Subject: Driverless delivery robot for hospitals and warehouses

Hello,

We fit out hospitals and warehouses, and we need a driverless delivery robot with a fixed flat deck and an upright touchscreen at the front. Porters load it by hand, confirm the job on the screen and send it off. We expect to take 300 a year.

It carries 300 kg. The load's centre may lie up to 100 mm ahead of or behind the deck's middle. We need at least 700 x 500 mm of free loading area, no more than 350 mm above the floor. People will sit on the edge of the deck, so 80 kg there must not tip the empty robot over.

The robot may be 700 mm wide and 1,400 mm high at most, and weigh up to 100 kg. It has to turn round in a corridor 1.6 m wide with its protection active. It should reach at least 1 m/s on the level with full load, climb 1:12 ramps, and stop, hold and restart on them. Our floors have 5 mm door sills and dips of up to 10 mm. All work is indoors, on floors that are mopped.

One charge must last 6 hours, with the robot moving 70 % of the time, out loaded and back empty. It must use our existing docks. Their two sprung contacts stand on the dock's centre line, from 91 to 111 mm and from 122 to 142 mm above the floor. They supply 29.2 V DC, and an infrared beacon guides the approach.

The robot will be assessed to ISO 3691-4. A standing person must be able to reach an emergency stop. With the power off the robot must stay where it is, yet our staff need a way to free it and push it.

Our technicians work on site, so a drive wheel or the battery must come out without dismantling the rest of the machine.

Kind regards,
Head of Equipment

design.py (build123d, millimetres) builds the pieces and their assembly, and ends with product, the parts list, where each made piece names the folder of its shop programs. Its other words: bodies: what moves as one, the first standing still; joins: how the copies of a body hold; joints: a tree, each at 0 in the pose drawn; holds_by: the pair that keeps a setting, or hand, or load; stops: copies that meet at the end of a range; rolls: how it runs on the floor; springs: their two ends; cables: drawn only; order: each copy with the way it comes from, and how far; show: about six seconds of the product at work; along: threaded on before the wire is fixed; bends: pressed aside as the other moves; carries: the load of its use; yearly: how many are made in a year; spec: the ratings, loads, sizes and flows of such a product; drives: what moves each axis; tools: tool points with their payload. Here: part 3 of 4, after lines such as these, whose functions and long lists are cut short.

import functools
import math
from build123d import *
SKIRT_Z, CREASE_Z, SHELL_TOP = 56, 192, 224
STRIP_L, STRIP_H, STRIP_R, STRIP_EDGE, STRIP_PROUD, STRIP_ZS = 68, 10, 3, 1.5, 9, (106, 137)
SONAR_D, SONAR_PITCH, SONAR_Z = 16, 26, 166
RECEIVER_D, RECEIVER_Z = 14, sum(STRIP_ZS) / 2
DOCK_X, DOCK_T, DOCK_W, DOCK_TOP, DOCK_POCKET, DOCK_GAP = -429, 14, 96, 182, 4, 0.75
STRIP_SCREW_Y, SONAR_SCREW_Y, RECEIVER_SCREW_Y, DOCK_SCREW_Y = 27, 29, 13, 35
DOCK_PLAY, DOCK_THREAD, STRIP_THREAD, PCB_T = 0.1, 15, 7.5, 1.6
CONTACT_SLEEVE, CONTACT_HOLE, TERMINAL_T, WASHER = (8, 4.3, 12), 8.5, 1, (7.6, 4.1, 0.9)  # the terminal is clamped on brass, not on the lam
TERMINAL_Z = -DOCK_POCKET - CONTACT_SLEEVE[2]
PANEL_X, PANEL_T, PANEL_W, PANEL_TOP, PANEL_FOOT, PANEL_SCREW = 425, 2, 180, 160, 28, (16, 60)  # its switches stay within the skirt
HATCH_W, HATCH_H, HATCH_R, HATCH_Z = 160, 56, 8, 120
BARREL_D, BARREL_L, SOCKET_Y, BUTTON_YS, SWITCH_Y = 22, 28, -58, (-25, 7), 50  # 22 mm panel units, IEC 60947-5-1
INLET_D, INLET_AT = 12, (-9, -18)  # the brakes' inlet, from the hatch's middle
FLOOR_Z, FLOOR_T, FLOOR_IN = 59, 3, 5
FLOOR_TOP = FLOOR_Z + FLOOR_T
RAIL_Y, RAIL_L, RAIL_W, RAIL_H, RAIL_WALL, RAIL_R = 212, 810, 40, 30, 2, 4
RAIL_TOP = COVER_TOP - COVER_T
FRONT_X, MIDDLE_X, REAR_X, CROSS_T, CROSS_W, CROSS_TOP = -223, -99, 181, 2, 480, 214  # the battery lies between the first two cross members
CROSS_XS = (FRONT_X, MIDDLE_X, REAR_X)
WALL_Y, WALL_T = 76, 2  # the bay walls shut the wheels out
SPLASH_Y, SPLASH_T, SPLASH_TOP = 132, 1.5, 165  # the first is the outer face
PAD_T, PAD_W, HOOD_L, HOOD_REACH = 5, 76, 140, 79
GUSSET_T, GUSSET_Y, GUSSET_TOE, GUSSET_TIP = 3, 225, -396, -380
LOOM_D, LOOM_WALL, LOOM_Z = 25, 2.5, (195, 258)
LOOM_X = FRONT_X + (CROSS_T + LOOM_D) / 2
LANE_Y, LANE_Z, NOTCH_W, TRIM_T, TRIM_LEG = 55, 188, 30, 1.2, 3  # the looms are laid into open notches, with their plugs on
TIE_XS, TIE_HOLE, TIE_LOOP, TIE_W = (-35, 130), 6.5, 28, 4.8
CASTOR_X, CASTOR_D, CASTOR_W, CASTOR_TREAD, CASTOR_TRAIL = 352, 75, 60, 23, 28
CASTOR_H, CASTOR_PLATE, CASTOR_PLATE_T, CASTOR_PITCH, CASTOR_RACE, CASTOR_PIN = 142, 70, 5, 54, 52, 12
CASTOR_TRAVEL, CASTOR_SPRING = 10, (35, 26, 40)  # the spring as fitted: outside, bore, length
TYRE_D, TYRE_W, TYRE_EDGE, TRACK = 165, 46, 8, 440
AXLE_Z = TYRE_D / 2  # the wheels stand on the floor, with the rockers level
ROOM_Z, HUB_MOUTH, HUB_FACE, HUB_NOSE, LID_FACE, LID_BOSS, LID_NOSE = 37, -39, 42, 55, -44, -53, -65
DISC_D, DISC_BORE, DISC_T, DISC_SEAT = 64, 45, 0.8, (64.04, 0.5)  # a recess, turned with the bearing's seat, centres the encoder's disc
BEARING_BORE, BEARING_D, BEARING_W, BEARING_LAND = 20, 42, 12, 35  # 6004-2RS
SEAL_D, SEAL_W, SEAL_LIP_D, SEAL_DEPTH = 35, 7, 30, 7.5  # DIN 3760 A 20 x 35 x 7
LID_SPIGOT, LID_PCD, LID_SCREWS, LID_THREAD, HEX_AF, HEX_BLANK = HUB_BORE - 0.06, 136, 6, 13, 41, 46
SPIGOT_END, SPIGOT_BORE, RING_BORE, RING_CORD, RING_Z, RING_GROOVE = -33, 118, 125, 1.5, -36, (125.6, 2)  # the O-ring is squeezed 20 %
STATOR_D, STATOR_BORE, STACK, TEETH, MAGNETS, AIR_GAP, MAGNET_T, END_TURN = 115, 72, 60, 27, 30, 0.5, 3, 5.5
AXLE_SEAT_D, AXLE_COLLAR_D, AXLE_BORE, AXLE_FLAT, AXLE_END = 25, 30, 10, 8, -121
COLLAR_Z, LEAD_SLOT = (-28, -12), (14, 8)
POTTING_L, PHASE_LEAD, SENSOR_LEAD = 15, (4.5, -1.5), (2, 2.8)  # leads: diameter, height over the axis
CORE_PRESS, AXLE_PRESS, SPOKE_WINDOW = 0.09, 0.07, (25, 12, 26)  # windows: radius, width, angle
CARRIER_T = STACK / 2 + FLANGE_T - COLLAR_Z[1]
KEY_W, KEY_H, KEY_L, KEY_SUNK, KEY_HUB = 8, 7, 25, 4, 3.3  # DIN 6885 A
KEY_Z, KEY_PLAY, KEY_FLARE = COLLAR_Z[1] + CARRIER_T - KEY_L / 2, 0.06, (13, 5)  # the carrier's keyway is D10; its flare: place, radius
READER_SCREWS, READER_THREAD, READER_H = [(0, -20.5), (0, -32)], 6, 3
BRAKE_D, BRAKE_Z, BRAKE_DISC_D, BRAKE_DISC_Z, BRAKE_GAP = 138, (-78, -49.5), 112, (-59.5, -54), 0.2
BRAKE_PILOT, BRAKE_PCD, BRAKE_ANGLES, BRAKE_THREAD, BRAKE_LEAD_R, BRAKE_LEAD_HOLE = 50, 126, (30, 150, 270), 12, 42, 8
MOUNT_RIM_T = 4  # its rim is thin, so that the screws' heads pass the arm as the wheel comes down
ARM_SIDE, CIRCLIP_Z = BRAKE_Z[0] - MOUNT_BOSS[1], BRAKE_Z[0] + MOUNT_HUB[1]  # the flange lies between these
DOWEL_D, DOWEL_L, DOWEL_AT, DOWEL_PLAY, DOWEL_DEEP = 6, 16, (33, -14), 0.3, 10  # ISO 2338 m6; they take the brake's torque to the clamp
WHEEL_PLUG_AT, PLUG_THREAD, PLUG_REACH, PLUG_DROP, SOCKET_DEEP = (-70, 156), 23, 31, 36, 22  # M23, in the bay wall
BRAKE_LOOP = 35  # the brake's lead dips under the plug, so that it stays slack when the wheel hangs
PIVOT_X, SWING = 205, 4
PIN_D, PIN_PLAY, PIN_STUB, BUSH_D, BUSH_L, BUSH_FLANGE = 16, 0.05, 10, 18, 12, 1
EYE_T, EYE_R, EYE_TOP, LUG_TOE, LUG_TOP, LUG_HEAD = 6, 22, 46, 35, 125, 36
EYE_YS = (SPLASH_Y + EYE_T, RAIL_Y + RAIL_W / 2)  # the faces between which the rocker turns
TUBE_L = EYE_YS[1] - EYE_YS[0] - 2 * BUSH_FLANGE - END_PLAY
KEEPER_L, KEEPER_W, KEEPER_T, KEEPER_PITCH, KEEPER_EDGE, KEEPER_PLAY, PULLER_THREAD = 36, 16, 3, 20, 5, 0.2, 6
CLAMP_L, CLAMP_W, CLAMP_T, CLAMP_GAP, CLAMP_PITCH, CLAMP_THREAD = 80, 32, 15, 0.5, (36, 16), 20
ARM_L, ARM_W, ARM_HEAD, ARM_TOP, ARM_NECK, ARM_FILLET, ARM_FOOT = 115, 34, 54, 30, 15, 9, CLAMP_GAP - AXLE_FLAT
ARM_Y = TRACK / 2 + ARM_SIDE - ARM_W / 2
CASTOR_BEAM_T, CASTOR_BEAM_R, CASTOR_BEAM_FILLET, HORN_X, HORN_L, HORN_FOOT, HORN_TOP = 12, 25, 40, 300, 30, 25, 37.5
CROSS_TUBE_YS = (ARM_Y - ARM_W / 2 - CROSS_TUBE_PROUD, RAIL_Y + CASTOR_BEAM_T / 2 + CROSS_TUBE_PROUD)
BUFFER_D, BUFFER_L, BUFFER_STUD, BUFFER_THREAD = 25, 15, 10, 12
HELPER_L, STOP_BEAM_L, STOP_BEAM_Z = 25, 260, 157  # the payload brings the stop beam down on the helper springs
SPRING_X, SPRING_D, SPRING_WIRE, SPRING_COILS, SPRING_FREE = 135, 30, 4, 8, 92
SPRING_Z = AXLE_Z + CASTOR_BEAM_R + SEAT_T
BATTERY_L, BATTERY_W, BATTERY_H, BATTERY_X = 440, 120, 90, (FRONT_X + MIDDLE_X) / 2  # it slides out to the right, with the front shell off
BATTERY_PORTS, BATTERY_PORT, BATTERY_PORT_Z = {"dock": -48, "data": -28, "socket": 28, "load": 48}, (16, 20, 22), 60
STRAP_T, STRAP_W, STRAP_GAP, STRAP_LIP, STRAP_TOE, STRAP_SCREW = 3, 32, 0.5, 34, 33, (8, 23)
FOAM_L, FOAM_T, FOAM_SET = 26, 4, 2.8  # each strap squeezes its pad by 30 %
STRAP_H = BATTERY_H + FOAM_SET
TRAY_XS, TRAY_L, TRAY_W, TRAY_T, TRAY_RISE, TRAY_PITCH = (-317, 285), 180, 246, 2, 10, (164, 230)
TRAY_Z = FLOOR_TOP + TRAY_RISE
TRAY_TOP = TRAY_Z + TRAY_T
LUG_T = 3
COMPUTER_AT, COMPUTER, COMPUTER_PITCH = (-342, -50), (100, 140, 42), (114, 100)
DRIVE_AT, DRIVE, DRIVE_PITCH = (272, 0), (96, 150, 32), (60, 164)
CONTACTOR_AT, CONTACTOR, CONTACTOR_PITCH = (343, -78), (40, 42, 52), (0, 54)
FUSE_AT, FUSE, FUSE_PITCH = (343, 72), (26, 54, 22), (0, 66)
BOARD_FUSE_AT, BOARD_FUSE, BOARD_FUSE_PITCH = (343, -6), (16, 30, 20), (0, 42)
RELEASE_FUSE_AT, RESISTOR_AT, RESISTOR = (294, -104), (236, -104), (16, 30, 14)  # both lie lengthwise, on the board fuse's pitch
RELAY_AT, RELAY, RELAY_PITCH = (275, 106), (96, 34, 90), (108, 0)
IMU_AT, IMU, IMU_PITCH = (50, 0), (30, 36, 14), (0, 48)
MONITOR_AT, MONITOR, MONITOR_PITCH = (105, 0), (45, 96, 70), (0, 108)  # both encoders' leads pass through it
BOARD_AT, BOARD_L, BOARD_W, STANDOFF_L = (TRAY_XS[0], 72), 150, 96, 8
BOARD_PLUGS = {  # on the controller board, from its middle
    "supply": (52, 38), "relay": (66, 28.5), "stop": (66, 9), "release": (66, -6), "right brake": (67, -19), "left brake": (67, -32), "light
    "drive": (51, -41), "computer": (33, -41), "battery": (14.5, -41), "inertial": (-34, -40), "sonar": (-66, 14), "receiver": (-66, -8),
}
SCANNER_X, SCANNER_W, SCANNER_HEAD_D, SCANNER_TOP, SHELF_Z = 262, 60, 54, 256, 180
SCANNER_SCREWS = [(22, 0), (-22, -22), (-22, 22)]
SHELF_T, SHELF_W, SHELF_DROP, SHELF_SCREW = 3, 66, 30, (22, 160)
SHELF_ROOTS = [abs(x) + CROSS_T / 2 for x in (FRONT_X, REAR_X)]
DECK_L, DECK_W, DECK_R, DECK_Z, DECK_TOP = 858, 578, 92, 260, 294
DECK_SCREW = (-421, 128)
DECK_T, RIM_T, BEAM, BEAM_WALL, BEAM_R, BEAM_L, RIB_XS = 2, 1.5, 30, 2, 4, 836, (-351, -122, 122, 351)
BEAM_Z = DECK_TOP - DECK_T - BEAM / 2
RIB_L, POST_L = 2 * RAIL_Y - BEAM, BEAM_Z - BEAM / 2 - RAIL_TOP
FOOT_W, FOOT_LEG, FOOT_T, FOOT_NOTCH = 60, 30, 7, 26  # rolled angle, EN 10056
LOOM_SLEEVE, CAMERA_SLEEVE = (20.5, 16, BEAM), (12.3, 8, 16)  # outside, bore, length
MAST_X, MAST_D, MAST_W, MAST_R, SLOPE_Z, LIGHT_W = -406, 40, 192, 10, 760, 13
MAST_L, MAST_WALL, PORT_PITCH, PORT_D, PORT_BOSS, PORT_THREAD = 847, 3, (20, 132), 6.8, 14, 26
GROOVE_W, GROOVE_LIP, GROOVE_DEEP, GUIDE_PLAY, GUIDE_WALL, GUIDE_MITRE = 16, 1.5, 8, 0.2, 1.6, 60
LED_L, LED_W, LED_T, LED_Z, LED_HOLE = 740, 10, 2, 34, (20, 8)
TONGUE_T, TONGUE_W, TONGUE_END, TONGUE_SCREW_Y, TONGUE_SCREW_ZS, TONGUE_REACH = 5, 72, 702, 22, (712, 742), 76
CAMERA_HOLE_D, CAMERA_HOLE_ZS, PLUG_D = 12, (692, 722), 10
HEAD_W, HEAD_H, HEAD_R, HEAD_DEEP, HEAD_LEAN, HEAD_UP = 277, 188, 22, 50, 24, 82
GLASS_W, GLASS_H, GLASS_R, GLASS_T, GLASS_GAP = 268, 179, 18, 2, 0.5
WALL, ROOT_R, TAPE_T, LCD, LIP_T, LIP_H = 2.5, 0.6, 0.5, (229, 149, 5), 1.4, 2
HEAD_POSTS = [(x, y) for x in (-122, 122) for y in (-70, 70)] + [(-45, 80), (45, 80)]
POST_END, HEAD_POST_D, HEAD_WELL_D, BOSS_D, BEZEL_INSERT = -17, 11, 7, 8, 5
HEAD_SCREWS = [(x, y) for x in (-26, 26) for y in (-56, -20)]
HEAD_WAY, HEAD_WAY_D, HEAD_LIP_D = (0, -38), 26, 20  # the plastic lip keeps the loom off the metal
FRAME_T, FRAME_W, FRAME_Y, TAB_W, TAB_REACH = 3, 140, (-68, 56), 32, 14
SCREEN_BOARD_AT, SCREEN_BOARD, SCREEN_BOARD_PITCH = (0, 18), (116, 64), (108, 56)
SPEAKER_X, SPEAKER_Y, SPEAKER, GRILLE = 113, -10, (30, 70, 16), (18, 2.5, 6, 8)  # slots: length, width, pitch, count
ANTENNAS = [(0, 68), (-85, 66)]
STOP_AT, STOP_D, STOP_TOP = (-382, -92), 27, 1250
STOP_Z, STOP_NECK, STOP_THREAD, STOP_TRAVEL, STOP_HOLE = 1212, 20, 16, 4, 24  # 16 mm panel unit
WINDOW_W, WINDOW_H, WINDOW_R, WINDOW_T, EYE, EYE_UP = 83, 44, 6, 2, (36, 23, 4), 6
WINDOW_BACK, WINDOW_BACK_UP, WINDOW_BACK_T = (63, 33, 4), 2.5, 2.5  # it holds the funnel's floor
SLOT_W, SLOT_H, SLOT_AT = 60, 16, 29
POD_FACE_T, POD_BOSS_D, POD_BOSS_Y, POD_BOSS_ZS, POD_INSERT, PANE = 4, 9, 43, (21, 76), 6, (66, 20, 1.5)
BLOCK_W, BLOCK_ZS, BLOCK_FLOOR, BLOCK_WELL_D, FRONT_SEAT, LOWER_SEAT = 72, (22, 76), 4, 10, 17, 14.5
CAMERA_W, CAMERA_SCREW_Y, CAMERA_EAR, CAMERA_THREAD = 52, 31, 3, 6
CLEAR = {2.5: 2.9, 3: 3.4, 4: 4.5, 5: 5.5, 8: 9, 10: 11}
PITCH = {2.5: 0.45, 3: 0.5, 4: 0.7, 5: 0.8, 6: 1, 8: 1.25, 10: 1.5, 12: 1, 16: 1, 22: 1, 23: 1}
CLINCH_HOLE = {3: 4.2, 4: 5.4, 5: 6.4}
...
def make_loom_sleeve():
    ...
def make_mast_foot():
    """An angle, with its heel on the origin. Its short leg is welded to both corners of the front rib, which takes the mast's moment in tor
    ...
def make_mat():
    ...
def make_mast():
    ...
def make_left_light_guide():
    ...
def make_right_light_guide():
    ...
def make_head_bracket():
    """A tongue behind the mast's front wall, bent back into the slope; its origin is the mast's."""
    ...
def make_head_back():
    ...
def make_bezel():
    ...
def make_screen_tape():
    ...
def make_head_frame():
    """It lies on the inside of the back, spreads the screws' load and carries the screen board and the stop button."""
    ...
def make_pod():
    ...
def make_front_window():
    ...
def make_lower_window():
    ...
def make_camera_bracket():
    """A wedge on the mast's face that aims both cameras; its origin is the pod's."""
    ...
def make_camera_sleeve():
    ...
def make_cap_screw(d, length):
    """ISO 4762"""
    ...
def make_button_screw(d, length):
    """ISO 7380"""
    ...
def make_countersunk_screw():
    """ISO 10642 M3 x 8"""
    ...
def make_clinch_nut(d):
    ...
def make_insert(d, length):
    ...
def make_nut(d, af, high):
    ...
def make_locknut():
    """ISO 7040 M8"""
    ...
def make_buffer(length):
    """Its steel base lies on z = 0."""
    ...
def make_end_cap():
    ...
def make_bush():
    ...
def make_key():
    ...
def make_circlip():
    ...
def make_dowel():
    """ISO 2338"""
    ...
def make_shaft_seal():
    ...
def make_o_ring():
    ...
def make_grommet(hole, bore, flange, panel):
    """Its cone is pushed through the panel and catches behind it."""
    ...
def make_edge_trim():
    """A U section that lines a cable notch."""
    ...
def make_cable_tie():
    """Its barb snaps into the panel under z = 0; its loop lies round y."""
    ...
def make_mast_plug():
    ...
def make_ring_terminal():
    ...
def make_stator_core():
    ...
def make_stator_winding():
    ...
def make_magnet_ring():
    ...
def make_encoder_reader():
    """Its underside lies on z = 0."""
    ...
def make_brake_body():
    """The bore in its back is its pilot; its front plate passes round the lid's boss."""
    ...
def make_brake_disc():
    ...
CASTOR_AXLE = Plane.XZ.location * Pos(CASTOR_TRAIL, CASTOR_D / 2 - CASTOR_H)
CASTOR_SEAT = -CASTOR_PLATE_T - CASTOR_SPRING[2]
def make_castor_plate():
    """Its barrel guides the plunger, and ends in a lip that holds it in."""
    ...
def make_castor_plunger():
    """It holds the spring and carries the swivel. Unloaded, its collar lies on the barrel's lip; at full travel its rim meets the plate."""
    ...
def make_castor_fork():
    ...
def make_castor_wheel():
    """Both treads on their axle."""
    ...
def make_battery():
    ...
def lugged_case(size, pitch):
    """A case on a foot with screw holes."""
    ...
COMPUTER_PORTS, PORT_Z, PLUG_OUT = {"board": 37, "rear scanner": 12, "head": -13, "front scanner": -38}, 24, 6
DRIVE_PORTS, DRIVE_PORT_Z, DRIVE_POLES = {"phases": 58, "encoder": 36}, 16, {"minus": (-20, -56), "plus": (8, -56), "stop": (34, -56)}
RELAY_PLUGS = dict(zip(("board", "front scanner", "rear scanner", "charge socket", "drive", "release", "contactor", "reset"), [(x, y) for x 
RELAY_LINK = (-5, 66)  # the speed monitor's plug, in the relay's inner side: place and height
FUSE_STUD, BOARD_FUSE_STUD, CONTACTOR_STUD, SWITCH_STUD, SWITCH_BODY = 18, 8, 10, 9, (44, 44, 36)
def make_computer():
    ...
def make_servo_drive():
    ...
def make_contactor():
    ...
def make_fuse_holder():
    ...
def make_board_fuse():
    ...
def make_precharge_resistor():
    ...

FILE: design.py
def make_safety_relay():
    with BuildPart() as relay:
        add(lugged_case(RELAY, RELAY_PITCH))
        with Locations((0, 0, RELAY[2])), GridLocations(22, 0, 3, 1):  # between its coded plug-in terminals
            Box(3, RELAY[1], 20, mode=Mode.SUBTRACT)
        with Locations((RELAY_LINK[0], -RELAY[1] / 2, RELAY_LINK[1])):
            Box(15, 2 * PLUG_OUT, 12)
    return relay.part


def make_speed_monitor():
    """Each encoder's lead enters its front and leaves its back, in line with the drive's plug; the link to the safety relay is on top."""
    with BuildPart() as monitor:
        add(lugged_case(MONITOR, MONITOR_PITCH))
        with Locations(*[(0, b * DRIVE_PORTS["encoder"], TRAY_TOP + DRIVE_PORT_Z - FLOOR_TOP) for b in SIDES]):
            Box(MONITOR[0] + 2 * PLUG_OUT, 18, 12)
        with Locations((0, 0, MONITOR[2])):
            Box(15, 12, PLUG_OUT, align=UP)
    return monitor.part


def make_wheel_socket():
    """Its flange lies on z = 0."""
    with BuildPart() as socket:
        revolve(turned_section([(0, 14), (PLUG_THREAD, 14), (PLUG_THREAD, 3), (28, 3), (28, 0), (BARREL_D, 0), (BARREL_D, -12), (18, -12), (18, -SOCKET_DEEP), (0, -SOCKET_DEEP)]), Axis.Z)
    return socket.part


def make_wheel_plug():
    """An angled plug with its coupling nut, on the socket's origin; the leads leave toward -y."""
    with BuildPart() as plug:
        revolve(turned_section([(0, 14), (PLUG_THREAD, 14), (PLUG_THREAD, 4), (27, 4), (27, 19), (22, 19), (22, PLUG_REACH + 11), (0, PLUG_REACH + 11)]), Axis.Z)
        with Locations(Plane.XZ * Pos(0, PLUG_REACH)):
            Cylinder(10, PLUG_DROP, align=UP)
    return plug.part


def make_scanner():
    with BuildPart() as scanner:
        with BuildSketch():
            RectangleRounded(SCANNER_W, SCANNER_W, 6)
        extrude(amount=SHELL_TOP - SHELF_Z)
        Cylinder(SCANNER_HEAD_D / 2, SCANNER_TOP - SHELF_Z, align=UP)
        fillet(scanner.edges().group_by(Axis.Z)[-1], 4)
        with Locations((0, SCANNER_W / 2, 16)):
            Box(22, 2 * PLUG_OUT, 12)
        with Locations(*SCANNER_SCREWS):
            Hole(4 / 2, 9)
    return scanner.part


def make_sonar():
    with BuildPart() as sonar:
        Box(2 * SONAR_SCREW_Y + 8, 20, PCB_T, align=DOWN)
        Box(12, 6, PCB_T + PLUG_OUT, align=DOWN)
        with GridLocations(SONAR_PITCH, 0, 2, 1):
            Cylinder(SONAR_D / 2, DOCK_T + 4, align=UP)
        with GridLocations(2 * SONAR_SCREW_Y, 0, 2, 1):
            Hole(CLEAR[3] / 2)
    return sonar.part


def make_dock_receiver():
    with BuildPart() as receiver:
        Cylinder(RECEIVER_D / 2, DOCK_T + STRIP_PROUD - 0.5, align=UP)
        fillet(receiver.edges().group_by(Axis.Z)[-1], 2.5)
        Box(2 * RECEIVER_SCREW_Y + 8, 16, PCB_T, align=DOWN)
        Box(10, 6, PCB_T + PLUG_OUT, align=DOWN)
        with GridLocations(2 * RECEIVER_SCREW_Y, 0, 2, 1):
            Hole(CLEAR[3] / 2)
    return receiver.part


def make_push_button():
    with BuildPart() as button:
        revolve(turned_section([(0, 3), (17, 3), (17, 2), (23, 2), (25, 0), (BARREL_D, 0), (BARREL_D, -20), (14, -20), (14, -BARREL_L), (0, -BARREL_L)]), Axis.Z)
    return button.part


def make_key_switch():
    with BuildPart() as switch:
        revolve(turned_section([(0, 5), (15, 5), (15, 3), (23, 3), (25, 0), (BARREL_D, 0), (BARREL_D, -20), (20, -20), (20, -BARREL_L), (0, -BARREL_L)]), Axis.Z)
        with Locations((0, 0, 5)):  # the keyhole
            Box(2, 7, 24, mode=Mode.SUBTRACT)
    return switch.part


def make_charge_socket():
    with BuildPart() as socket:
        revolve(turned_section([(0, -9), (16, -9), (16, 4), (26, 4), (26, 0), (BARREL_D, 0), (BARREL_D, -20), (14, -20), (14, -BARREL_L), (0, -BARREL_L)]), Axis.Z)
        with Locations((0, 8, 4)):  # keyway
            Box(3, 3, 10, mode=Mode.SUBTRACT)
    return socket.part


def make_brake_inlet():
    """A hand-held pack lifts the brakes here; its plug parts the battery from them."""
    with BuildPart() as inlet:
        revolve(turned_section([(0, -9), (6, -9), (6, 3), (15, 3), (15, 0), (INLET_D, 0), (INLET_D, -BARREL_L), (0, -BARREL_L)]), Axis.Z)
    return inlet.part


def make_main_switch():
    with BuildPart() as switch:
        with Locations((0, 0, -PANEL_T)):
            Box(*SWITCH_BODY, align=DOWN)
            fillet(switch.edges().filter_by(Axis.Z), 8)
            Cylinder(BARREL_D / 2, PANEL_T + 4, align=UP)
            Box(6, 20, PANEL_T + 10, align=UP)
        with Locations(*[(b * SWITCH_STUD, 0, -PANEL_T - SWITCH_BODY[2]) for b in SIDES]):
            Cylinder(5, PLUG_OUT, align=DOWN)
    return switch.part


STOP_COLLAR, STOP_DEEP = 20.5, 19


def make_stop_body():
    with BuildPart() as body:
        revolve(turned_section([(0, -15), (STOP_THREAD, -15), (STOP_THREAD, 0), (STOP_NECK, 0), (STOP_NECK, STOP_COLLAR), (13.1, STOP_COLLAR), (13.1, 5), (0, 5)]), Axis.Z)
        with GridLocations(4.5, 6, 3, 2):
            Box(2.8, 0.8, STOP_DEEP, align=DOWN)
    return body.part


def make_stop_button():
    top, under = STOP_TOP - STOP_Z, STOP_COLLAR + STOP_TRAVEL
    with BuildPart() as button:
        revolve(turned_section([(0, 5 + STOP_TRAVEL + 1), (13, 5 + STOP_TRAVEL + 1), (13, under), (STOP_NECK + 1, under), (STOP_D, under + 4), (STOP_D, top), (0, top)]), Axis.Z)
        fillet(rims(button, (STOP_D, top)), 5)
        fillet(rims(button, (STOP_D, under + 4)), 3)
    return button.part


def make_touchscreen():
    with BuildPart() as screen:
        with BuildSketch():
            RectangleRounded(GLASS_W, GLASS_H, GLASS_R)
        extrude(amount=-GLASS_T)
        Box(LCD[0], LCD[1], LCD[2] + GLASS_T, align=DOWN)
    return screen.part


def make_screen_board():
    with BuildPart() as board:
        Box(*SCREEN_BOARD, PCB_T, align=UP)
        Box(34, 26, 11, align=UP)  # the processor's heat sink
        with Locations((0, 5 - SCREEN_BOARD[1] / 2)):
            Box(44, 10, 9, align=UP)
        with GridLocations(SCREEN_BOARD[0] - 10, 0, 2, 1):
            Box(10, 24, 8, align=UP)
        with GridLocations(*SCREEN_BOARD_PITCH, 2, 2):
            Hole(3.2 / 2)
    return board.part


def make_speaker():
    with BuildPart() as speaker:
        with BuildSketch():
            RectangleRounded(*SPEAKER[:2], 4)
        extrude(amount=SPEAKER[2])
        with BuildSketch():
            SlotOverall(SPEAKER[1] - 12, SPEAKER[0] - 8, rotation=90)
        extrude(amount=2.5, mode=Mode.SUBTRACT)
    return speaker.part


def make_block(size):
    with BuildPart() as block:
        Box(*size, align=UP)
    return block.part


def camera_case(high, deep):
    with BuildPart() as case:
        Box(CAMERA_W, high, deep, align=UP)
        fillet(case.edges().filter_by(Axis.Z), 3)
        Box(BLOCK_W - 2, 9, CAMERA_EAR, align=UP)
        with GridLocations(2 * CAMERA_SCREW_Y, 0, 2, 1):
            Hole(3.2 / 2)
    return case.part


def make_front_camera():
    return camera_case(30, FRONT_SEAT - WINDOW_T - WINDOW_BACK_T - 0.5)


def make_lower_camera():
    return camera_case(SLOT_H, LOWER_SEAT - WALL - PANE[2] - 0.5)


# Places of the fasteners, with z out of the hole
FLIP = Rot(180, 0, 0)
SHELF_SCREWS = [end * facing((root + SHELF_T, b * SHELF_SCREW[0], SHELF_SCREW[1]), (1, 0, 0)) for end, root in zip(ENDS, SHELF_ROOTS) for b in SIDES]
STRAPS = [Pos(BATTERY_X, 0, FLOOR_TOP) * end * Pos(0, BATTERY_L / 2) for end in ENDS]
SCANNERS = [end * Pos(SCANNER_X, 0, SHELF_Z) for end in ENDS]
CASTOR_SCREWS = [castor * Pos(*spot) for castor in CASTORS for spot in grid((CASTOR_PITCH, CASTOR_PITCH))]
CARRIER_TOP = COLLAR_Z[1] + CARRIER_T
CLAMP_Z = AXLE_Z - AXLE_FLAT - CLAMP_T
BOARD_Z = TRAY_Z + STANDOFF_L
LED_Y = MAST_W / 2 - GROOVE_DEEP


def from_below(spots, z):
    return [Pos(*spot, z) * FLIP for spot in spots]


def from_above(spots, z):
    return [Pos(*spot, z) for spot in spots]


if __name__ == "__main__":
    cap, button = functools.cache(make_cap_screw), functools.cache(make_button_screw)
    m4_nut, m5_nut, sunk_screw = make_clinch_nut(4), make_clinch_nut(5), make_countersunk_screw()

    def at(places, piece):
        return [place * piece for place in places]

    def on_wheels(piece, *places):
        return at([wheel * place for wheel in WHEELS for place in places or [Pos()]], piece)

    def both_sides(x, y, z):
        return [Pos(x, b * y, z) for b in SIDES]

    bearing_seats = Pos(0, 0, ROOM_Z), Pos(0, 0, -ROOM_Z - BEARING_W)
    assembly = Compound(children=[
        Pos(0, 0, FLOOR_Z) * make_floor_plate(),  # Floor plate-1
        *at([Pos(FRONT_X, 0), Pos(MIDDLE_X, 0)], make_cross_member()),  # Cross member
        Pos(REAR_X, 0) * make_rear_cross_member(),  # Rear cross member-1
        *at(both_sides(0, WALL_Y + WALL_T / 2, 0), make_bay_wall()),  # Bay wall
        *at(both_sides(0, SPLASH_Y - SPLASH_T / 2, 0), make_splash_wall()),  # Splash wall
        Location((0, 0, STOP_BEAM_Z), (0, 0, 90)) * make_stop_beam(),  # Stop beam-1
        *at(both_sides(0, RAIL_Y, RAIL_TOP - RAIL_H / 2), make_side_rail()),  # Side rail
        *at([Pos(a * CASTOR_X, 0, CASTOR_H) * end * Pos(0, RAIL_Y) for a in SIDES for end in ENDS], make_castor_pad()),  # Castor pad
        *at([Location((0, b * GUSSET_Y, 0), (0, 0, 90 + 90 * a)) for a, b in CORNERS], make_castor_gusset()),  # Castor gusset
        *at(both_sides(PIVOT_X, EYE_YS[0] - EYE_T / 2, AXLE_Z), make_pivot_eye()),  # Pivot eye
        *at(both_sides(PIVOT_X, EYE_YS[1] + EYE_T / 2, AXLE_Z), make_pivot_lug()),  # Pivot lug
        Pos(LOOM_X, 0, LOOM_Z[0]) * make_loom_tube(),  # Loom tube-1
        *at([Plane.YZ.offset(x) * Pos(b * LANE_Y, LANE_Z) for x in CROSS_XS for b in SIDES], make_edge_trim()),  # Edge trim
        *at([Plane((x, b * WALL_Y, LANE_Z), x_dir=(0, 0, 1), z_dir=(0, -b, 0)).location for b in SIDES for x in TIE_XS], make_cable_tie()),  # Cable tie
        *at([screw * Pos(0, 0, -SHELF_T - CROSS_T) * FLIP for screw in SHELF_SCREWS], m5_nut),  # Chassis nut
        *at(CASTORS, make_castor_plate()),  # Castor plate
        *at([castor * Pos(0, 0, CASTOR_SEAT) for castor in CASTORS], sleeve(*CASTOR_SPRING)),  # Castor spring
        *at(CASTORS, make_castor_plunger()),  # Castor plunger
        *at(CASTORS, make_castor_fork()),  # Castor fork
        *at([castor * CASTOR_AXLE for castor in CASTORS], make_castor_wheel()),  # Castor wheel
        *at([screw * Pos(0, 0, PAD_T) for screw in CASTOR_SCREWS], cap(8, 20)),  # Castor screw
        *at([screw * Pos(0, 0, -CASTOR_PLATE_T) * FLIP for screw in CASTOR_SCREWS], make_locknut()),  # Castor nut
        *at(PIVOTS, make_pivot_tube()),  # Pivot tube
        *at([outward(b, ARM_L, CROSS_TUBE_YS[0], AXLE_Z) for b in SIDES], make_cross_tube()),  # Cross tube
        *at(both_sides(ARM_L, ARM_Y, AXLE_Z), make_swing_arm()),  # Swing arm
        *at(both_sides(PIVOT_X, RAIL_Y, AXLE_Z), make_castor_beam()),  # Castor beam
        *at(SPRING_SEATS, make_spring_seat()),  # Spring seat
        *at(both_sides(SPRING_X, RAIL_Y, SPRING_Z), make_rocker_spring()),  # Rocker spring
        *at([pivot * turn * Pos(0, 0, TUBE_L / 2) for pivot in PIVOTS for turn in (FLIP, Pos())], make_bush()),  # Bush
        *at(both_sides(0, ARM_Y, AXLE_Z + ARM_TOP), make_buffer(HELPER_L)),  # Helper spring
        *at(both_sides(HORN_X, RAIL_Y, AXLE_Z + HORN_TOP), make_buffer(BUFFER_L)),  # Bump stop
        *at([keeper * Pos(0, 0, PIN_STUB) for keeper in KEEPERS], make_pivot_pin()),  # Pivot pin
        *at(KEEPERS, make_pin_keeper()),  # Pin keeper
        *at([keeper * p for keeper in KEEPERS for p in from_above(KEEPER_SCREWS, KEEPER_T)], button(5, 8)),  # Keeper screw
        *at([end * Pos(0, -ARM_Y, CLAMP_Z) for end in ENDS[::-1]], make_axle_clamp()),  # Axle clamp
        *at(from_below([spot for b in SIDES for spot in grid(CLAMP_PITCH, (0, b * ARM_Y))], CLAMP_Z), cap(8, 30)),  # Clamp screw
        *at(WHEEL_PLUGS, make_wheel_socket()),  # Wheel socket
        *at(WHEEL_PLUGS, make_wheel_plug()),  # Wheel plug
        *on_wheels(make_axle()),  # Axle
        *on_wheels(make_potting(), Pos(0, 0, AXLE_END)),  # Potting
        *on_wheels(make_key(), Plane.XZ * Pos(0, KEY_Z, AXLE_SEAT_D / 2 - KEY_SUNK) * Rot(0, 0, 90)),  # Key
        *on_wheels(make_stator_carrier(), Pos(0, 0, COLLAR_Z[1])),  # Stator carrier
        *on_wheels(make_stator_core()),  # Stator core
        *on_wheels(make_stator_winding()),  # Stator winding
        *on_wheels(make_encoder_reader(), Pos(0, 0, CARRIER_TOP)),  # Encoder reader
        *on_wheels(button(2.5, 6), *from_above(READER_SCREWS, CARRIER_TOP + PCB_T)),  # Reader screw
        *on_wheels(sleeve(27, BEARING_BORE, BEARING_W), *bearing_seats),  # Bearing inner ring
        *on_wheels(sleeve(BEARING_D, 27.6, BEARING_W), *bearing_seats),  # Bearing outer ring
        *on_wheels(make_hub()),  # Hub
        *on_wheels(make_end_cap(), Pos(0, 0, HUB_NOSE)),  # End cap
        *on_wheels(make_tyre()),  # Tyre
        *on_wheels(make_magnet_ring()),  # Magnet ring
        *on_wheels(sleeve(DISC_D, DISC_BORE, DISC_T), Pos(0, 0, ROOM_Z + DISC_SEAT[1]) * FLIP),  # Encoder disc
        *on_wheels(make_hub_lid()),  # Hub lid
        *on_wheels(make_o_ring(), Pos(0, 0, RING_Z)),  # O-ring
        *on_wheels(button(4, 16), *[Rot(0, 0, 360 / LID_SCREWS * k) * Pos(LID_PCD / 2, 0, LID_FACE) * FLIP for k in range(LID_SCREWS)]),  # Lid screw
        *on_wheels(make_shaft_seal(), Pos(0, 0, LID_NOSE + SEAL_DEPTH - SEAL_W)),  # Shaft seal
        *on_wheels(make_brake_body()),  # Brake body
        *on_wheels(make_brake_disc()),  # Brake disc
        *on_wheels(make_circlip(), Pos(0, 0, CIRCLIP_Z)),  # Circlip
        *on_wheels(make_brake_flange()),  # Brake flange
        *on_wheels(make_dowel(), *from_above(DOWELS, BRAKE_Z[0] - DOWEL_L)),  # Brake dowel
        *at([wheel * Pos(*spot, ARM_SIDE) for wheel, spot in zip(WHEELS, BRAKE_LEADS[::-1])], make_brake_sleeve()),  # Brake sleeve
        *on_wheels(button(5, 12), *from_below(BRAKE_SCREWS, BRAKE_Z[0] - MOUNT_RIM_T)),  # Brake screw
        Pos(BATTERY_X, 0, FLOOR_TOP) * make_battery(),  # Battery-1
        *at(STRAPS, make_battery_strap()),  # Battery strap
        *at(from_above(STRAP_SCREWS, FLOOR_TOP + STRAP_T), cap(4, 8)),  # Strap screw
        *at([strap * Pos(0, FOAM_L / 2 - STRAP_LIP + 2, STRAP_H - FOAM_T) for strap in STRAPS], make_battery_pad()),  # Battery pad
        *at(from_above(TRAY_SCREWS, FLOOR_TOP), sleeve(8, 4.3, TRAY_RISE)),  # Tray spacer

        Pos(TRAY_XS[0], 0, TRAY_Z) * make_computer_tray(),  # Computer tray-1
        Pos(TRAY_XS[1], 0, TRAY_Z) * make_drive_tray(),  # Drive tray-1
        *at(from_above(TRAY_SCREWS, TRAY_TOP), button(4, 16)),  # Tray screw
        *at(from_below(COMPUTER_SCREWS + POWER_SCREWS, TRAY_Z), m4_nut),  # Tray nut
        Pos(*COMPUTER_AT, TRAY_TOP) * make_computer(),  # Computer-1
        Pos(*DRIVE_AT, TRAY_TOP) * make_servo_drive(),  # Servo drive-1
        Pos(*CONTACTOR_AT, TRAY_TOP) * make_contactor(),  # Contactor-1
        Pos(*FUSE_AT, TRAY_TOP) * make_fuse_holder(),  # Fuse holder-1
        Pos(*BOARD_FUSE_AT, TRAY_TOP) * make_board_fuse(),  # Board fuse-1
        Location((*RELEASE_FUSE_AT, TRAY_TOP), (0, 0, 90)) * make_board_fuse(),  # Release fuse-1
        Location((*RESISTOR_AT, TRAY_TOP), (0, 0, 90)) * make_precharge_resistor(),  # Precharge resistor-1
        Pos(*RELAY_AT, TRAY_TOP) * make_safety_relay(),  # Safety relay-1
        Pos(*IMU_AT, FLOOR_TOP) * lugged_case(IMU, IMU_PITCH),  # Inertial unit-1
        Pos(*MONITOR_AT, FLOOR_TOP) * make_speed_monitor(),  # Speed monitor-1
        *at(from_above(COMPUTER_SCREWS + POWER_SCREWS, TRAY_TOP + LUG_T) + from_above(FLOOR_UNIT_SCREWS, FLOOR_TOP + LUG_T), cap(4, 8)),  # Unit screw
        *at(from_above(BOARD_SCREWS, TRAY_Z) + [HEAD * p for p in from_above(grid(SCREEN_BOARD_PITCH, SCREEN_BOARD_AT), FRAME_Z)], sleeve(CLINCH_HOLE[3], 3, STANDOFF_L)),  # Standoff
        Pos(*BOARD_AT, BOARD_Z) * make_controller_board(),  # Controller board-1
        *at(from_above(BOARD_SCREWS, BOARD_Z + PCB_T) + [HEAD * p for p in from_above(grid(SCREEN_BOARD_PITCH, SCREEN_BOARD_AT), FRAME_Z + STANDOFF_L + PCB_T)], button(3, 6)),  # Board screw
        SCANNERS[0] * make_front_scanner_bracket(),  # Front scanner bracket-1
        SCANNERS[1] * make_scanner_bracket(),  # Scanner bracket-1
        *at(SCANNERS, make_scanner()),  # Scanner
        *at([s * p for s in SCANNERS for p in from_below(SCANNER_SCREWS, -SHELF_T)], cap(4, 10)),  # Scanner screw
        *at(SHELF_SCREWS, button(5, 12)),  # Shelf screw
        *at(STATIONS, make_shell_bracket()),  # Shell bracket
        *at(TWIN_STATIONS, make_twin_bracket()),  # Twin bracket
        *at(from_above(PANEL_SCREWS, FLOOR_TOP + PANEL_T), m5_nut),  # Foot nut
        *at(from_below(PANEL_SCREWS, FLOOR_Z), button(5, 12)),  # Foot screw
        make_front_shell(),  # Front shell-1
        make_rear_shell(),  # Rear shell-1
        *at(SHELL_SCREWS, sunk_screw),  # Shell screw
        Pos(0, 0, RAIL_TOP) * make_top_cover(),  # Top cover-1
        *at(COVER_SCREWS, sunk_screw),  # Cover screw
        DOCK * make_contact_insulator(),  # Contact insulator-1
        *at(from_below(DOCK_SCREWS, FLOOR_Z), button(5, 16)),  # Insulator screw
        *at([DOCK * Pos(0, z, -DOCK_POCKET) for z in STRIP_ZS], make_charging_strip()),  # Charging strip
        *at([DOCK * p for p in from_below(STRIP_SCREWS, -DOCK_T)], button(4, 16)),  # Strip screw
        *at([DOCK * p for p in from_above(TERMINALS, TERMINAL_Z)], sleeve(*CONTACT_SLEEVE)),  # Contact sleeve
        *at([DOCK * p for p in from_below(TERMINALS, TERMINAL_Z)], make_ring_terminal()),  # Ring terminal
        *at([DOCK * p for p in from_below(TERMINALS, TERMINAL_Z - TERMINAL_T)], sleeve(*WASHER)),  # Spring washer
        *at([DOCK * p for p in from_below(TERMINALS, TERMINAL_Z - TERMINAL_T - WASHER[2])], cap(4, 20)),  # Terminal screw
        DOCK * Pos(0, SONAR_Z, -DOCK_T) * make_sonar(),  # Sonar-1
        DOCK * Pos(0, RECEIVER_Z, -DOCK_T) * make_dock_receiver(),  # Dock receiver-1
        *at([DOCK * p for p in from_below(SENSOR_SCREWS, -DOCK_T - PCB_T)], button(3, 10)),  # Sensor screw
        Pos(PANEL_X, 0, FLOOR_TOP) * make_service_panel(),  # Service panel-1
        PANEL * Pos(SOCKET_Y, 0) * make_charge_socket(),  # Charge socket-1
        PANEL * Pos(BUTTON_YS[0], 0) * make_push_button(),  # Reset button-1
        PANEL * Pos(BUTTON_YS[1], 0) * make_key_switch(),  # Release switch-1
        PANEL * Pos(SWITCH_Y, 0) * make_main_switch(),  # Main switch-1
        PANEL * Pos(*INLET_AT) * make_brake_inlet(),  # Brake inlet-1
        PANEL * Pos(*INLET_AT, -PANEL_T) * FLIP * make_nut(INLET_D, 14, 3),  # Inlet nut-1
        *at([PANEL * Pos(y, 0, -PANEL_T) * FLIP for y in PANEL_YS[:3]] + [PANEL * Pos(SWITCH_Y, 0)] + [plug * Pos(0, 0, -WALL_T) * FLIP for plug in WHEEL_PLUGS], make_nut(BARREL_D, 25, 3)),  # Panel nut
        *at(from_above(POSTS, RAIL_TOP), make_post()),  # Post
        *at(from_below(POSTS, RAIL_TOP - RAIL_WALL) + from_above(POSTS, RAIL_TOP + POST_L + BEAM_WALL), cap(10, 20)),  # Post screw
        Pos(0, 0, DECK_TOP - DECK_T) * make_deck_sheet(),  # Deck sheet-1
        Pos(0, 0, DECK_Z) * make_deck_rim(),  # Deck rim-1
        *at([Pos(0, b * RAIL_Y, BEAM_Z) for b in SIDES], make_deck_beam()),  # Deck beam
        *at([Location((x, 0, BEAM_Z), (0, 0, 90)) for x in RIB_XS], make_deck_rib()),  # Deck rib
        *at([facing((RIB_XS[0] - BEAM / 2, 0, BEAM_Z), (1, 0, 0)), Pos(LOOM_X, 0, LOOM_Z[0]), Pos(LOOM_X, 0, LOOM_Z[1]) * FLIP], make_loom_sleeve()),  # Loom sleeve
        FOOT * make_mast_foot(),  # Mast foot-1
        *at([Pos(DECK_SCREW[0], b * DECK_SCREW[1], DECK_TOP) for b in SIDES], button(3, 8)),  # Deck screw
        Pos(0, 0, DECK_TOP) * make_mat(),  # Mat-1
        MAST * make_mast(),  # Mast-1
        *at([MAST * p for p in from_below(grid(PORT_PITCH), -DECK_T - FOOT_T)], cap(8, 30)),  # Mast screw
        MAST * Pos(0, -MAST_W / 2) * make_left_light_guide(),  # Left light guide-1
        MAST * Pos(0, MAST_W / 2) * make_right_light_guide(),  # Right light guide-1
        *at([MAST * Pos(0, b * (LED_Y + LED_T / 2), LED_Z) for b in SIDES], make_block((LED_W, LED_T, LED_L))),  # LED strip
        *at([MAST * facing((0, b * (LED_Y - MAST_WALL / 2), LED_HOLE[0]), (0, -b, 0)) for b in SIDES], make_grommet(LED_HOLE[1], 5, 11, MAST_WALL)),  # Light grommet
        MAST * make_head_bracket(),  # Head bracket-1
        *at([MAST * facing((-MAST_D / 2 - BLOCK_FLOOR * (z == TONGUE_SCREW_ZS[0]), y, z), (-1, 0, 0)) for y, z in TONGUE_SCREWS], button(5, 12)),  # Tongue screw
        POD * make_camera_bracket(),  # Camera bracket-1
        *at([MAST * facing((-MAST_D / 2 - CAMERA_SLEEVE[2] / 2, 0, z), (1, 0, 0)) for z in CAMERA_HOLE_ZS], make_camera_sleeve()),  # Camera sleeve
        POD * CAMERA_SEATS[0] * make_front_camera(),  # Front camera-1
        POD * CAMERA_SEATS[1] * make_lower_camera(),  # Lower camera-1
        *at([POD * seat * Pos(a * CAMERA_SCREW_Y, 0, CAMERA_EAR) for seat in CAMERA_SEATS for a in SIDES], button(3, 8)),  # Camera screw
        POD * make_pod(),  # Pod-1
        POD * POD_FACE.location * Pos(0, 0, -WINDOW_T) * make_front_window(),  # Front window-1
        POD * POD_UNDER.location * Pos(0, 0, -WALL - PANE[2]) * make_lower_window(),  # Lower window-1
        *at([POD * facing((0, *spot), (1, 0, 0)) for spot in POD_BOSSES], make_insert(4, POD_INSERT)),  # Pod insert
        *at([POD * facing((MAST_WALL, *spot), (1, 0, 0)) for spot in POD_BOSSES], cap(4, 10)),  # Pod screw
        *at([POD * facing((MAST_D, *spot), (1, 0, 0)) for spot in POD_BOSSES], make_mast_plug()),  # Mast plug
        HEAD * make_head_back(),  # Head back-1
        HEAD * make_head_frame(),  # Head frame-1
        *at([HEAD * p for p in from_above(HEAD_SCREWS, FRAME_Z + FRAME_T)], button(5, 12)),  # Head screw
        HEAD * Pos(*SCREEN_BOARD_AT, FRAME_Z + STANDOFF_L) * make_screen_board(),  # Screen board-1
        *at([HEAD * Pos(a * SPEAKER_X, SPEAKER_Y, FRAME_Z) for a in SIDES], make_speaker()),  # Speaker
        *at([HEAD * p for p in from_above(ANTENNAS, FRAME_Z)], make_block((40, 10, 0.8))),  # Antenna
        STOP * make_stop_body(),  # Stop switch-1
        STOP * make_stop_button(),  # Stop button-1
        STOP * Pos(0, 0, -FRAME_T) * FLIP * Rot(0, 0, 30) * make_nut(STOP_THREAD, 19, 3),  # Stop nut-1
        HEAD * make_bezel(),  # Bezel-1
        *at([HEAD * p for p in from_below(HEAD_POSTS, POST_END)], make_insert(3, BEZEL_INSERT)),  # Bezel insert
        *at([HEAD * p for p in from_below(HEAD_POSTS, POST_END - WALL)], button(3, 8)),  # Bezel screw
        HEAD * Pos(0, 0, -GLASS_T - TAPE_T) * make_screen_tape(),  # Screen tape-1
        HEAD * make_touchscreen(),  # Touchscreen-1
    ])


def every(name, *numbers):
    """The copies of a piece: all up to one number, or those from a first to a last."""
    first, last = (1, *numbers)[-2:]
    return [f"{name}-{k}" for k in range(first, last + 1)]


def own(name, k, count=1):
    """The copies of a piece that belong to side, end or corner k."""
    return every(name, k * count + 1, (k + 1) * count)


def made(name, material, finish, **more):
    return {name: {"folder": name.lower().replace(" ", "_"), "material": material, "finish": finish, **more}}


def bought(name, what, material, finish, grams, **more):
    return {name: {"bought": what, "material": material, "finish": finish, "grams": grams, **more}}


def thread(d, start, end, male=False):
    return {"male": male, "d": d, "pitch": PITCH[d], "from": start, "to": end}


def joined(copies, others, how):
    return [[a, b, how] for a in copies for b in others]


def put(copies, way, travel):
    return {"put": [copies] if isinstance(copies, str) else copies, "from": [round(v, 5) for v in way], "travel": travel}


def group(name, first, *steps):
    return {"group": name, "steps": [{"put": [first]}, *steps]}


def out_of(place):
    return Plane(place).z_dir


def point(place, *local):
    return tuple((place * Pos(*local)).position)


def lead(d, colour, *corners, body="frame", moving=0):
    """A cable along straight runs, bent at three diameters' radius or more; its first corners may move with another body."""
    p = [Vector(c) for c in corners]
    ways = [(b - a).normalized() for a, b in zip(p, p[1:])]
    through = [(0, p[0], ways[0])]
    for k in range(1, len(p) - 1):
        reach = 3.1 * d * tan(ways[k - 1].get_angle(ways[k]) / 2)
        through += [(k, p[k] - ways[k - 1] * reach, ways[k - 1]), (k, p[k] + ways[k] * reach, ways[k])]
    through.append((len(p) - 1, p[-1], ways[-1]))
    return {"d": d, "finish": f"{colour} rubber", "through": [[body if k < moving else "frame", [round(v, 2) for v in spot], [round(v, 4) for v in way]] for k, spot, way in through]}


def to_board(plug, height, shift=0):
    """The last two corners of a cable that comes down on a plug of the controller board."""
    x, y = BOARD_AT[0] + BOARD_PLUGS[plug][0], BOARD_AT[1] + BOARD_PLUGS[plug][1] + shift
    return (x, y, height), (x, y, BOARD_Z + PCB_T)


def to_computer(port, height):
    """It comes down behind the port, and leaves a plug's length straight."""
    x, y, z = COMPUTER_AT[0] + COMPUTER[0] / 2 + PLUG_OUT, COMPUTER_AT[1] + COMPUTER_PORTS[port], TRAY_TOP + PORT_Z
    return (x + 45, y, height), (x + 45, y, z), (x, y, z)


def to_drive(y, reach=50):
    x, z = DRIVE_AT[0] - DRIVE[0] / 2 - PLUG_OUT, TRAY_TOP + DRIVE_PORT_Z
    return (x - reach, y, z), (x, y, z)


def to_top(middle, size, x, y, height, base=TRAY_TOP + PLUG_OUT):
    """The last two corners of a cable that comes down on a stud or terminal."""
    return (middle[0] + x, middle[1] + y, height), (middle[0] + x, middle[1] + y, base + size[2])


def to_relay(plug, height):
    return to_top(RELAY_AT, RELAY, *RELAY_PLUGS[plug], height, TRAY_TOP)


def to_link(y, start):
    """Down at start, back along y, and into the side of the safety relay."""
    x, z = RELAY_AT[0] + RELAY_LINK[0], TRAY_TOP + RELAY_LINK[1]
    return (start, y, z), (x, y, z), (x, RELAY_AT[1] - RELAY[1] / 2 - PLUG_OUT, z)


def from_panel(y, x, height, dz=0):
    """From the back of a unit in the service panel forward to x, and up."""
    return (PANEL_X - BARREL_L, y, HATCH_Z + dz), (x, y, HATCH_Z + dz), (x, y, height)


def from_battery(port, dx):
    """Out of a socket, up and back over the battery."""
    x, y, z = BATTERY_X + BATTERY_PORTS[port] + dx, -BATTERY_L / 2 - BATTERY_PORT[1], FLOOR_TOP + BATTERY_PORT_Z
    return (x, y, z), (x, y - 18, z), (x, y - 18, LANE_Z - 16)


def from_scanner(a, dx, y):
    x, z = a * SCANNER_X + dx, SHELF_Z + 16
    return (x, a * SCANNER_PLUG, z), (x, y, z)


def lane(b, dy, dz, *xs):
    """Corners on the way through the notches of side b."""
    return [(x, b * LANE_Y + dy, LANE_Z + dz) for x in xs]


def down_from_lane(b, dy, dz, start, x, height):
    """Along the lane from start to x, and down."""
    return *lane(b, dy, dz, start, x), (x, b * LANE_Y + dy, height)


def mast_loom(y, dz, dx, dy):
    """From the mast's foot through the front rib, and down the loom tube."""
    return (MAST_X + 3, y, BEAM_Z + dz), (RIB_XS[0] + 45, y, BEAM_Z + dz), (LOOM_X + dx, dy, BEAM_Z + dz), (LOOM_X + dx, dy, LANE_Z - 8)


def from_head(y, up, z):
    """From inside the head through its back, and into the mast."""
    inside, behind = (point(HEAD, -y, HEAD_WAY[1] + up, depth) for depth in (z, -HEAD_DEEP - 11))
    return inside, behind, (behind[0], y, behind[2] - 80)


def from_screen_board(y, up):
    z = FRAME_Z + STANDOFF_L + 5
    return point(HEAD, -y, SCREEN_BOARD_AT[1] - SCREEN_BOARD[1] / 2, z), *from_head(y, up, z)


def wheel_leads(k):
    """A wheel's three leads end in its plug; the socket's tails go on to the drive, the speed monitor and the board."""
    b, side = SIDES[k], ("left", "right")[k]
    slot, turn = b * (TRACK / 2 + sum(COLLAR_Z) / 2), b * (TRACK / 2 + AXLE_END - 14)
    reader, spoke = b * (TRACK / 2 + CARRIER_TOP + 1.4), SPOKE_WINDOW[0] * sin(45)
    phases, sensors, moving = AXLE_Z + PHASE_LEAD[1], AXLE_Z + SENSOR_LEAD[1], dict(body=f"{side} arm")
    (x, z), plug, back = WHEEL_PLUG_AT, WALL_Y + WALL_T + PLUG_REACH, b * (WALL_Y + WALL_T - SOCKET_DEEP)
    low, brake, dy = TRAY_TOP + DRIVE_PORT_Z, (BRAKE_LEADS[1][0], AXLE_Z + BRAKE_LEADS[1][1]), -7 * b
    encoder = b * DRIVE_PORTS["encoder"]
    monitor_in, monitor_out = ((MONITOR_AT[0] + a * (MONITOR[0] / 2 + PLUG_OUT), encoder, low) for a in SIDES)
    return [
        lead(PHASE_LEAD[0], "black", (0, slot + b * 2, AXLE_Z - STATOR_BORE / 2), (0, slot + b * 2, phases), (0, turn, phases), (-34, turn, phases), (x - 3, b * (plug - 2), phases), (x - 3, b * (plug - 2), z - PLUG_DROP), **moving, moving=3),
        lead(SENSOR_LEAD[0], "grey", (6, reader, AXLE_Z - 26), (spoke, reader, AXLE_Z - spoke - 2), (spoke, slot + b * 3, AXLE_Z - spoke - 2), (2, slot + b * 3.5, AXLE_Z - 24), (0, slot + b * 5, sensors), (0, turn, sensors),
             (-34, turn, sensors), (x + 2, b * (plug - 4), sensors), (x + 2, b * (plug - 4), z - PLUG_DROP), **moving, moving=6),
        lead(3, "red", (brake[0], b * (TRACK / 2 + BRAKE_Z[0]), brake[1]), (brake[0], b * (plug + 12), brake[1]), (x + 2, b * (plug + 3), brake[1] - BRAKE_LOOP), (x + 2, b * (plug + 3), z - PLUG_DROP), **moving, moving=2),
        lead(PHASE_LEAD[0], "black", (x - 3, back, z - 3), (x - 3, back - b * 16, z - 3), (x - 3, back - b * 16, low), (0, b * DRIVE_PORTS["phases"], low), *to_drive(b * DRIVE_PORTS["phases"])[1:]),
        lead(SENSOR_LEAD[0], "grey", (x + 3, back, z - 3), (x + 3, encoder, z - 3), (x + 3, encoder, low), monitor_in),
        lead(SENSOR_LEAD[0], "grey", monitor_out, to_drive(encoder)[1]),
        lead(3, "red", (x, back, z + 4), (x, back - b * 15, z + 4), (x, back - b * 15, LANE_Z + 3), *down_from_lane(b, dy, 3, x - 22, FRONT_X - 56, 118), *to_board(f"{side} brake", 118)),
    ]


def castor_steps(k):
    """A castor goes under its pad; the nuts come in from the sides."""
    nuts = zip(own("Castor nut", k, 4), CASTOR_SCREWS[4 * k:])
    return [put([f"Castor {part}-{k + 1}" for part in ("plate", "spring", "plunger", "fork", "wheel")], BELOW, 100), put(own("Castor screw", k, 4), ABOVE, 25),
            *[{"put": [nut], "path": [[0, 0, -11], [0, math.copysign(30, screw.position.Y - CASTORS[k].position.Y), 0]]} for nut, screw in nuts]]


def wheel_steps(k):
    """One drive module: built on the bench, then jacked into the chassis against its spring and pinned."""
    one, out, inward = (lambda name: own(name, k)[0]), (0, SIDES[k], 0), (0, -SIDES[k], 0)
    bearing = lambda n: [own("Bearing inner ring", k, 2)[n], own("Bearing outer ring", k, 2)[n]]
    return [
        group(f"stator {k}", one("Axle"), put(one("Key"), BELOW, 15), put(one("Stator carrier"), out, 70), put([one("Stator core"), one("Stator winding")], inward, 165),
              put(one("Encoder reader"), out, 30), put(own("Reader screw", k, 2), out, 30), {"put": [one("Potting")], "in_place": "poured"}),
        group(f"brake {k}", one("Brake flange"), put(own("Brake dowel", k, 2) + own("Brake sleeve", k), inward, 15), put([one("Brake body"), one("Brake disc")], out, 20), put(own("Brake screw", k, 3), inward, 25)),
        group(f"lid {k}", one("Hub lid"), put(bearing(1), out, 20), put(one("Shaft seal"), inward, 15), put(one("O-ring"), out, 10)),
        group(f"wheel {k}", one("Hub"), put(one("Tyre"), inward, 70), put(bearing(0), inward, 95), put(one("Encoder disc"), inward, 85), put(one("Magnet ring"), inward, 80),
              put(f"@stator {k}", inward, 100), put(f"@lid {k}", inward, 95), put(own("Lid screw", k, LID_SCREWS), inward, 30), put(one("End cap"), out, 15),
              put(one("Circlip"), inward, 60), put(f"@brake {k}", inward, 75), put(one("Axle clamp"), inward, 40)),
        group(f"module {k}", f"@rocker {k}", *[put(bush, way, 20) for bush, way in zip(own("Bush", k, 2), (inward, out))], put([one("Helper spring"), one("Bump stop"), one("Rocker spring")], ABOVE, 20),
              put(f"@wheel {k}", BELOW, 120), put(own("Clamp screw", k, 4), BELOW, 40)),
        put(one("Wheel socket"), out, 30), put(f"Panel nut-{5 + k}", inward, 30),
        put(f"@module {k}", BELOW, 180), put(one("Pivot pin"), out, 170), put(one("Pin keeper"), ABOVE, 20), put(own("Keeper screw", k, 2), out, 20), put(one("Wheel plug"), out, 20),
    ]


ABOVE, BELOW, FRONT, REAR = (0, 0, 1), (0, 0, -1), (-1, 0, 0), (1, 0, 0)
SCREEN, BEHIND = out_of(HEAD), -out_of(HEAD)
STEEL, PLATE, ALLOY, SHEET_ALLOY, CHASSIS, WHITE = "mild steel S235", "structural steel S355", "aluminium 6061-T6", "aluminium 5052-H32", "dark grey paint", "#e6e7e8 paint"
CASTOR = "spring-loaded twin-wheel castor 75, polyurethane, double ball race, plate 70 x 70 with 9 mm holes, 150 kg, 10 mm travel from 190 to 610 N"
MOTOR = "frameless outrunner motor 128 x 60, 27 slots, 30 poles, 24 V 350 W, 15 N m, Hall sensors"
BRAKE = "slim spring-applied brake 30 N m, 24 V 24 W, 138 x 28.5, pilot bore 50 H7, hexagon bore 41"
ENCODER = "reflective optical encoder kit 64, 4096 counts, 5 V"
STOP_UNIT = "emergency stop button 16 mm, 27 mm head, long collar, twist release, 3 NC"
NAMES = ("left", "right")
BRACKETS = every("Shell bracket", 8) + every("Twin bracket", 2)
CROSS_MEMBERS = every("Cross member", 2) + ["Rear cross member-1"]
CASTOR_NAMES = [f"{end} {side} castor" for end in ("front", "rear") for side in NAMES]
FIXED = ["Swing arm", "Cross tube", "Pivot tube", "Castor beam", "Helper spring", "Bump stop", "Axle clamp", "Axle", "Potting", "Key", "Stator carrier", "Stator core", "Stator winding", "Encoder reader", "Circlip", "Brake flange", "Brake sleeve", "Brake body"]
TURNING = ["Hub", "End cap", "Tyre", "Magnet ring", "Encoder disc", "Hub lid", "O-ring", "Shaft seal", "Brake disc"]

SWITCH_BACK = PANEL_X - PANEL_T - SWITCH_BODY[2] - PLUG_OUT
SCANNER_PLUG = SCANNER_W / 2 + PLUG_OUT

product = {
    "name": "L-300E flat-deck delivery robot",
    "yearly": 300,
    "pieces": {
        **made("Floor plate", STEEL, CHASSIS), **made("Cross member", STEEL, CHASSIS), **made("Rear cross member", STEEL, CHASSIS), **made("Bay wall", STEEL, CHASSIS), **made("Splash wall", STEEL, CHASSIS),
        **made("Stop beam", STEEL, CHASSIS), **made("Side rail", STEEL, CHASSIS), **made("Castor pad", STEEL, CHASSIS), **made("Castor gusset", STEEL, CHASSIS), **made("Loom tube", STEEL, CHASSIS),
        **made("Shell bracket", STEEL, CHASSIS), **made("Twin bracket", STEEL, CHASSIS), **made("Pivot lug", PLATE, CHASSIS), **made("Pivot eye", PLATE, CHASSIS),
        **made("Pivot tube", PLATE, CHASSIS), **made("Swing arm", PLATE, CHASSIS), **made("Castor beam", PLATE, CHASSIS), **made("Spring seat", STEEL, CHASSIS),
        **made("Axle clamp", PLATE, "zinc steel"), **made("Pivot pin", "alloy steel 42CrMo4", "blackened steel"), **made("Pin keeper", STEEL, "zinc steel"),
        **made("Hub", ALLOY, "#141414 paint"), **made("Hub lid", ALLOY, "#141414 paint"), **made("Axle", "alloy steel 42CrMo4", "blackened steel"),
        **made("Stator carrier", ALLOY, "aluminium"), **made("Tyre", "rubber NR", "black rubber"),
        **made("Battery strap", STEEL, "zinc steel"), **made("Battery pad", "foam", "black foam"),
        **made("Computer tray", SHEET_ALLOY, "aluminium"), **made("Drive tray", SHEET_ALLOY, "aluminium"),
        **made("Controller board", "FR4", "green"), **made("Front scanner bracket", SHEET_ALLOY, "aluminium"), **made("Scanner bracket", SHEET_ALLOY, "aluminium"), **made("Service panel", STEEL, CHASSIS),
        **made("Contact insulator", "phenolic laminate", "brown plastic"), **made("Charging strip", "brass C360", "nickel"),
        **made("Front shell", "ABS", WHITE), **made("Rear shell", "ABS", WHITE), **made("Top cover", "ABS", WHITE), **made("Post", "free-cutting steel 11SMnPb30", WHITE),
        **made("Deck sheet", STEEL, WHITE), **made("Deck rim", STEEL, WHITE), **made("Deck beam", STEEL, WHITE), **made("Deck rib", STEEL, WHITE), **made("Mast foot", STEEL, WHITE),
        **made("Mat", "rubber EPDM", "black rubber"), **made("Mast", "aluminium 6063-T6", WHITE), **made("Left light guide", "PC", "#72d8e4 plastic"), **made("Right light guide", "PC", "#72d8e4 plastic"),
        **made("Head bracket", STEEL, "zinc steel"), **made("Head back", "PC-ABS", "#e6e7e8 plastic"), **made("Bezel", "PC-ABS", "#e6e7e8 plastic"), **made("Screen tape", "foam", "black foam"),
        **made("Head frame", SHEET_ALLOY, "aluminium"), **made("Pod", "PC-ABS", "#e6e7e8 plastic"), **made("Front window", "resin", "#2a2a2a plastic"), **made("Lower window", "acrylic", "#2a2a2a plastic"),
        **made("Camera bracket", "aluminium 6063-T6", "aluminium"), **made("Camera sleeve", "rubber EPDM", "black rubber"), **made("Loom sleeve", "rubber EPDM", "black rubber"),
        **made("Cross tube", PLATE, CHASSIS), **made("Brake flange", ALLOY, "aluminium"), **made("Brake sleeve", "rubber EPDM", "black rubber"), **made("Rocker spring", "spring steel", "blackened steel"),
        **bought("Castor plate", CASTOR, STEEL, "blackened steel", 350), **bought("Castor spring", CASTOR, "spring steel", "blackened steel", 65), **bought("Castor plunger", CASTOR, STEEL, "blackened steel", 140),
        **bought("Castor fork", CASTOR, "aluminium A380", "black paint", 260), **bought("Castor wheel", CASTOR, "polyurethane on nylon", "black plastic", 280),
        **bought("Stator core", MOTOR, "electrical steel M270-35A", "grey steel", 1850), **bought("Stator winding", MOTOR, "copper", "copper", 830), **bought("Magnet ring", MOTOR, "steel and neodymium", "nickel", 1000),
        **bought("Brake body", BRAKE, STEEL, "zinc steel", 2150, threads=[thread(5, [*spot, BRAKE_Z[0]], [*spot, BRAKE_Z[0] + BRAKE_THREAD]) for spot in BRAKE_SCREWS]),
        **bought("Brake disc", BRAKE, "steel with linings", "black linings", 150),
        **bought("Circlip", "shaft circlip DIN 471 20 x 1.2, groove 19 x 1.3", "spring steel", "blackened steel", 1.3, flexible=True), "Brake dowel": {"bought": f"ISO2338 {DOWEL_D}x{DOWEL_L}"},
        **bought("Encoder disc", ENCODER, "stainless steel 304", "chrome", 10), **bought("Encoder reader", ENCODER, "FR4", "green plastic", 2),
        "O-ring": {"bought": f"ORING {RING_BORE}x{RING_CORD}"}, **bought("Potting", "two-part potting silicone", "silicone", "grey rubber", 1),
        "Bearing inner ring": {"bought": "BEARING 6004"}, "Bearing outer ring": {"bought": "BEARING 6004"},
        **bought("Shaft seal", "rotary shaft seal 20 x 35 x 7, type A, nbr", "rubber", "black rubber", 10),
        **bought("Key", "parallel key DIN6885 A 8 x 7 x 25, steel C45", "steel C45", "bright steel", 10),
        **bought("Bush", "flanged composite bush 16 x 18 x 12, flange 24", "mild steel strip with sintered bronze and PTFE lining", "tin-plated steel", 6.3),
        **bought("End cap", "sealing end cap 37 x 5, nbr on a steel cup", "rubber", "black rubber", 8),
        **bought("Bump stop", "rubber bump stop 25 x 15 on a steel base, stud M6 x 10", "rubber", "black rubber", 17, threads=[thread(6, [0, 0, 0], [0, 0, -BUFFER_STUD], True)]),
        **bought("Helper spring", "cellular polyurethane buffer 25 x 25 on a steel base, stud M6 x 10, 60 N/mm, 15 mm travel", "polyurethane foam", "#c8b070 foam", 17, threads=[thread(6, [0, 0, 0], [0, 0, -BUFFER_STUD], True)]),
        **bought("Wheel socket", "hybrid panel socket M23, keyed, 3 x 35 A and 12 signal poles, with tails", "zinc", "nickel", 60,
                 threads=[thread(BARREL_D, [0, 0, 0], [0, 0, -12], True), thread(PLUG_THREAD, [0, 0, 3], [0, 0, 14], True)]),
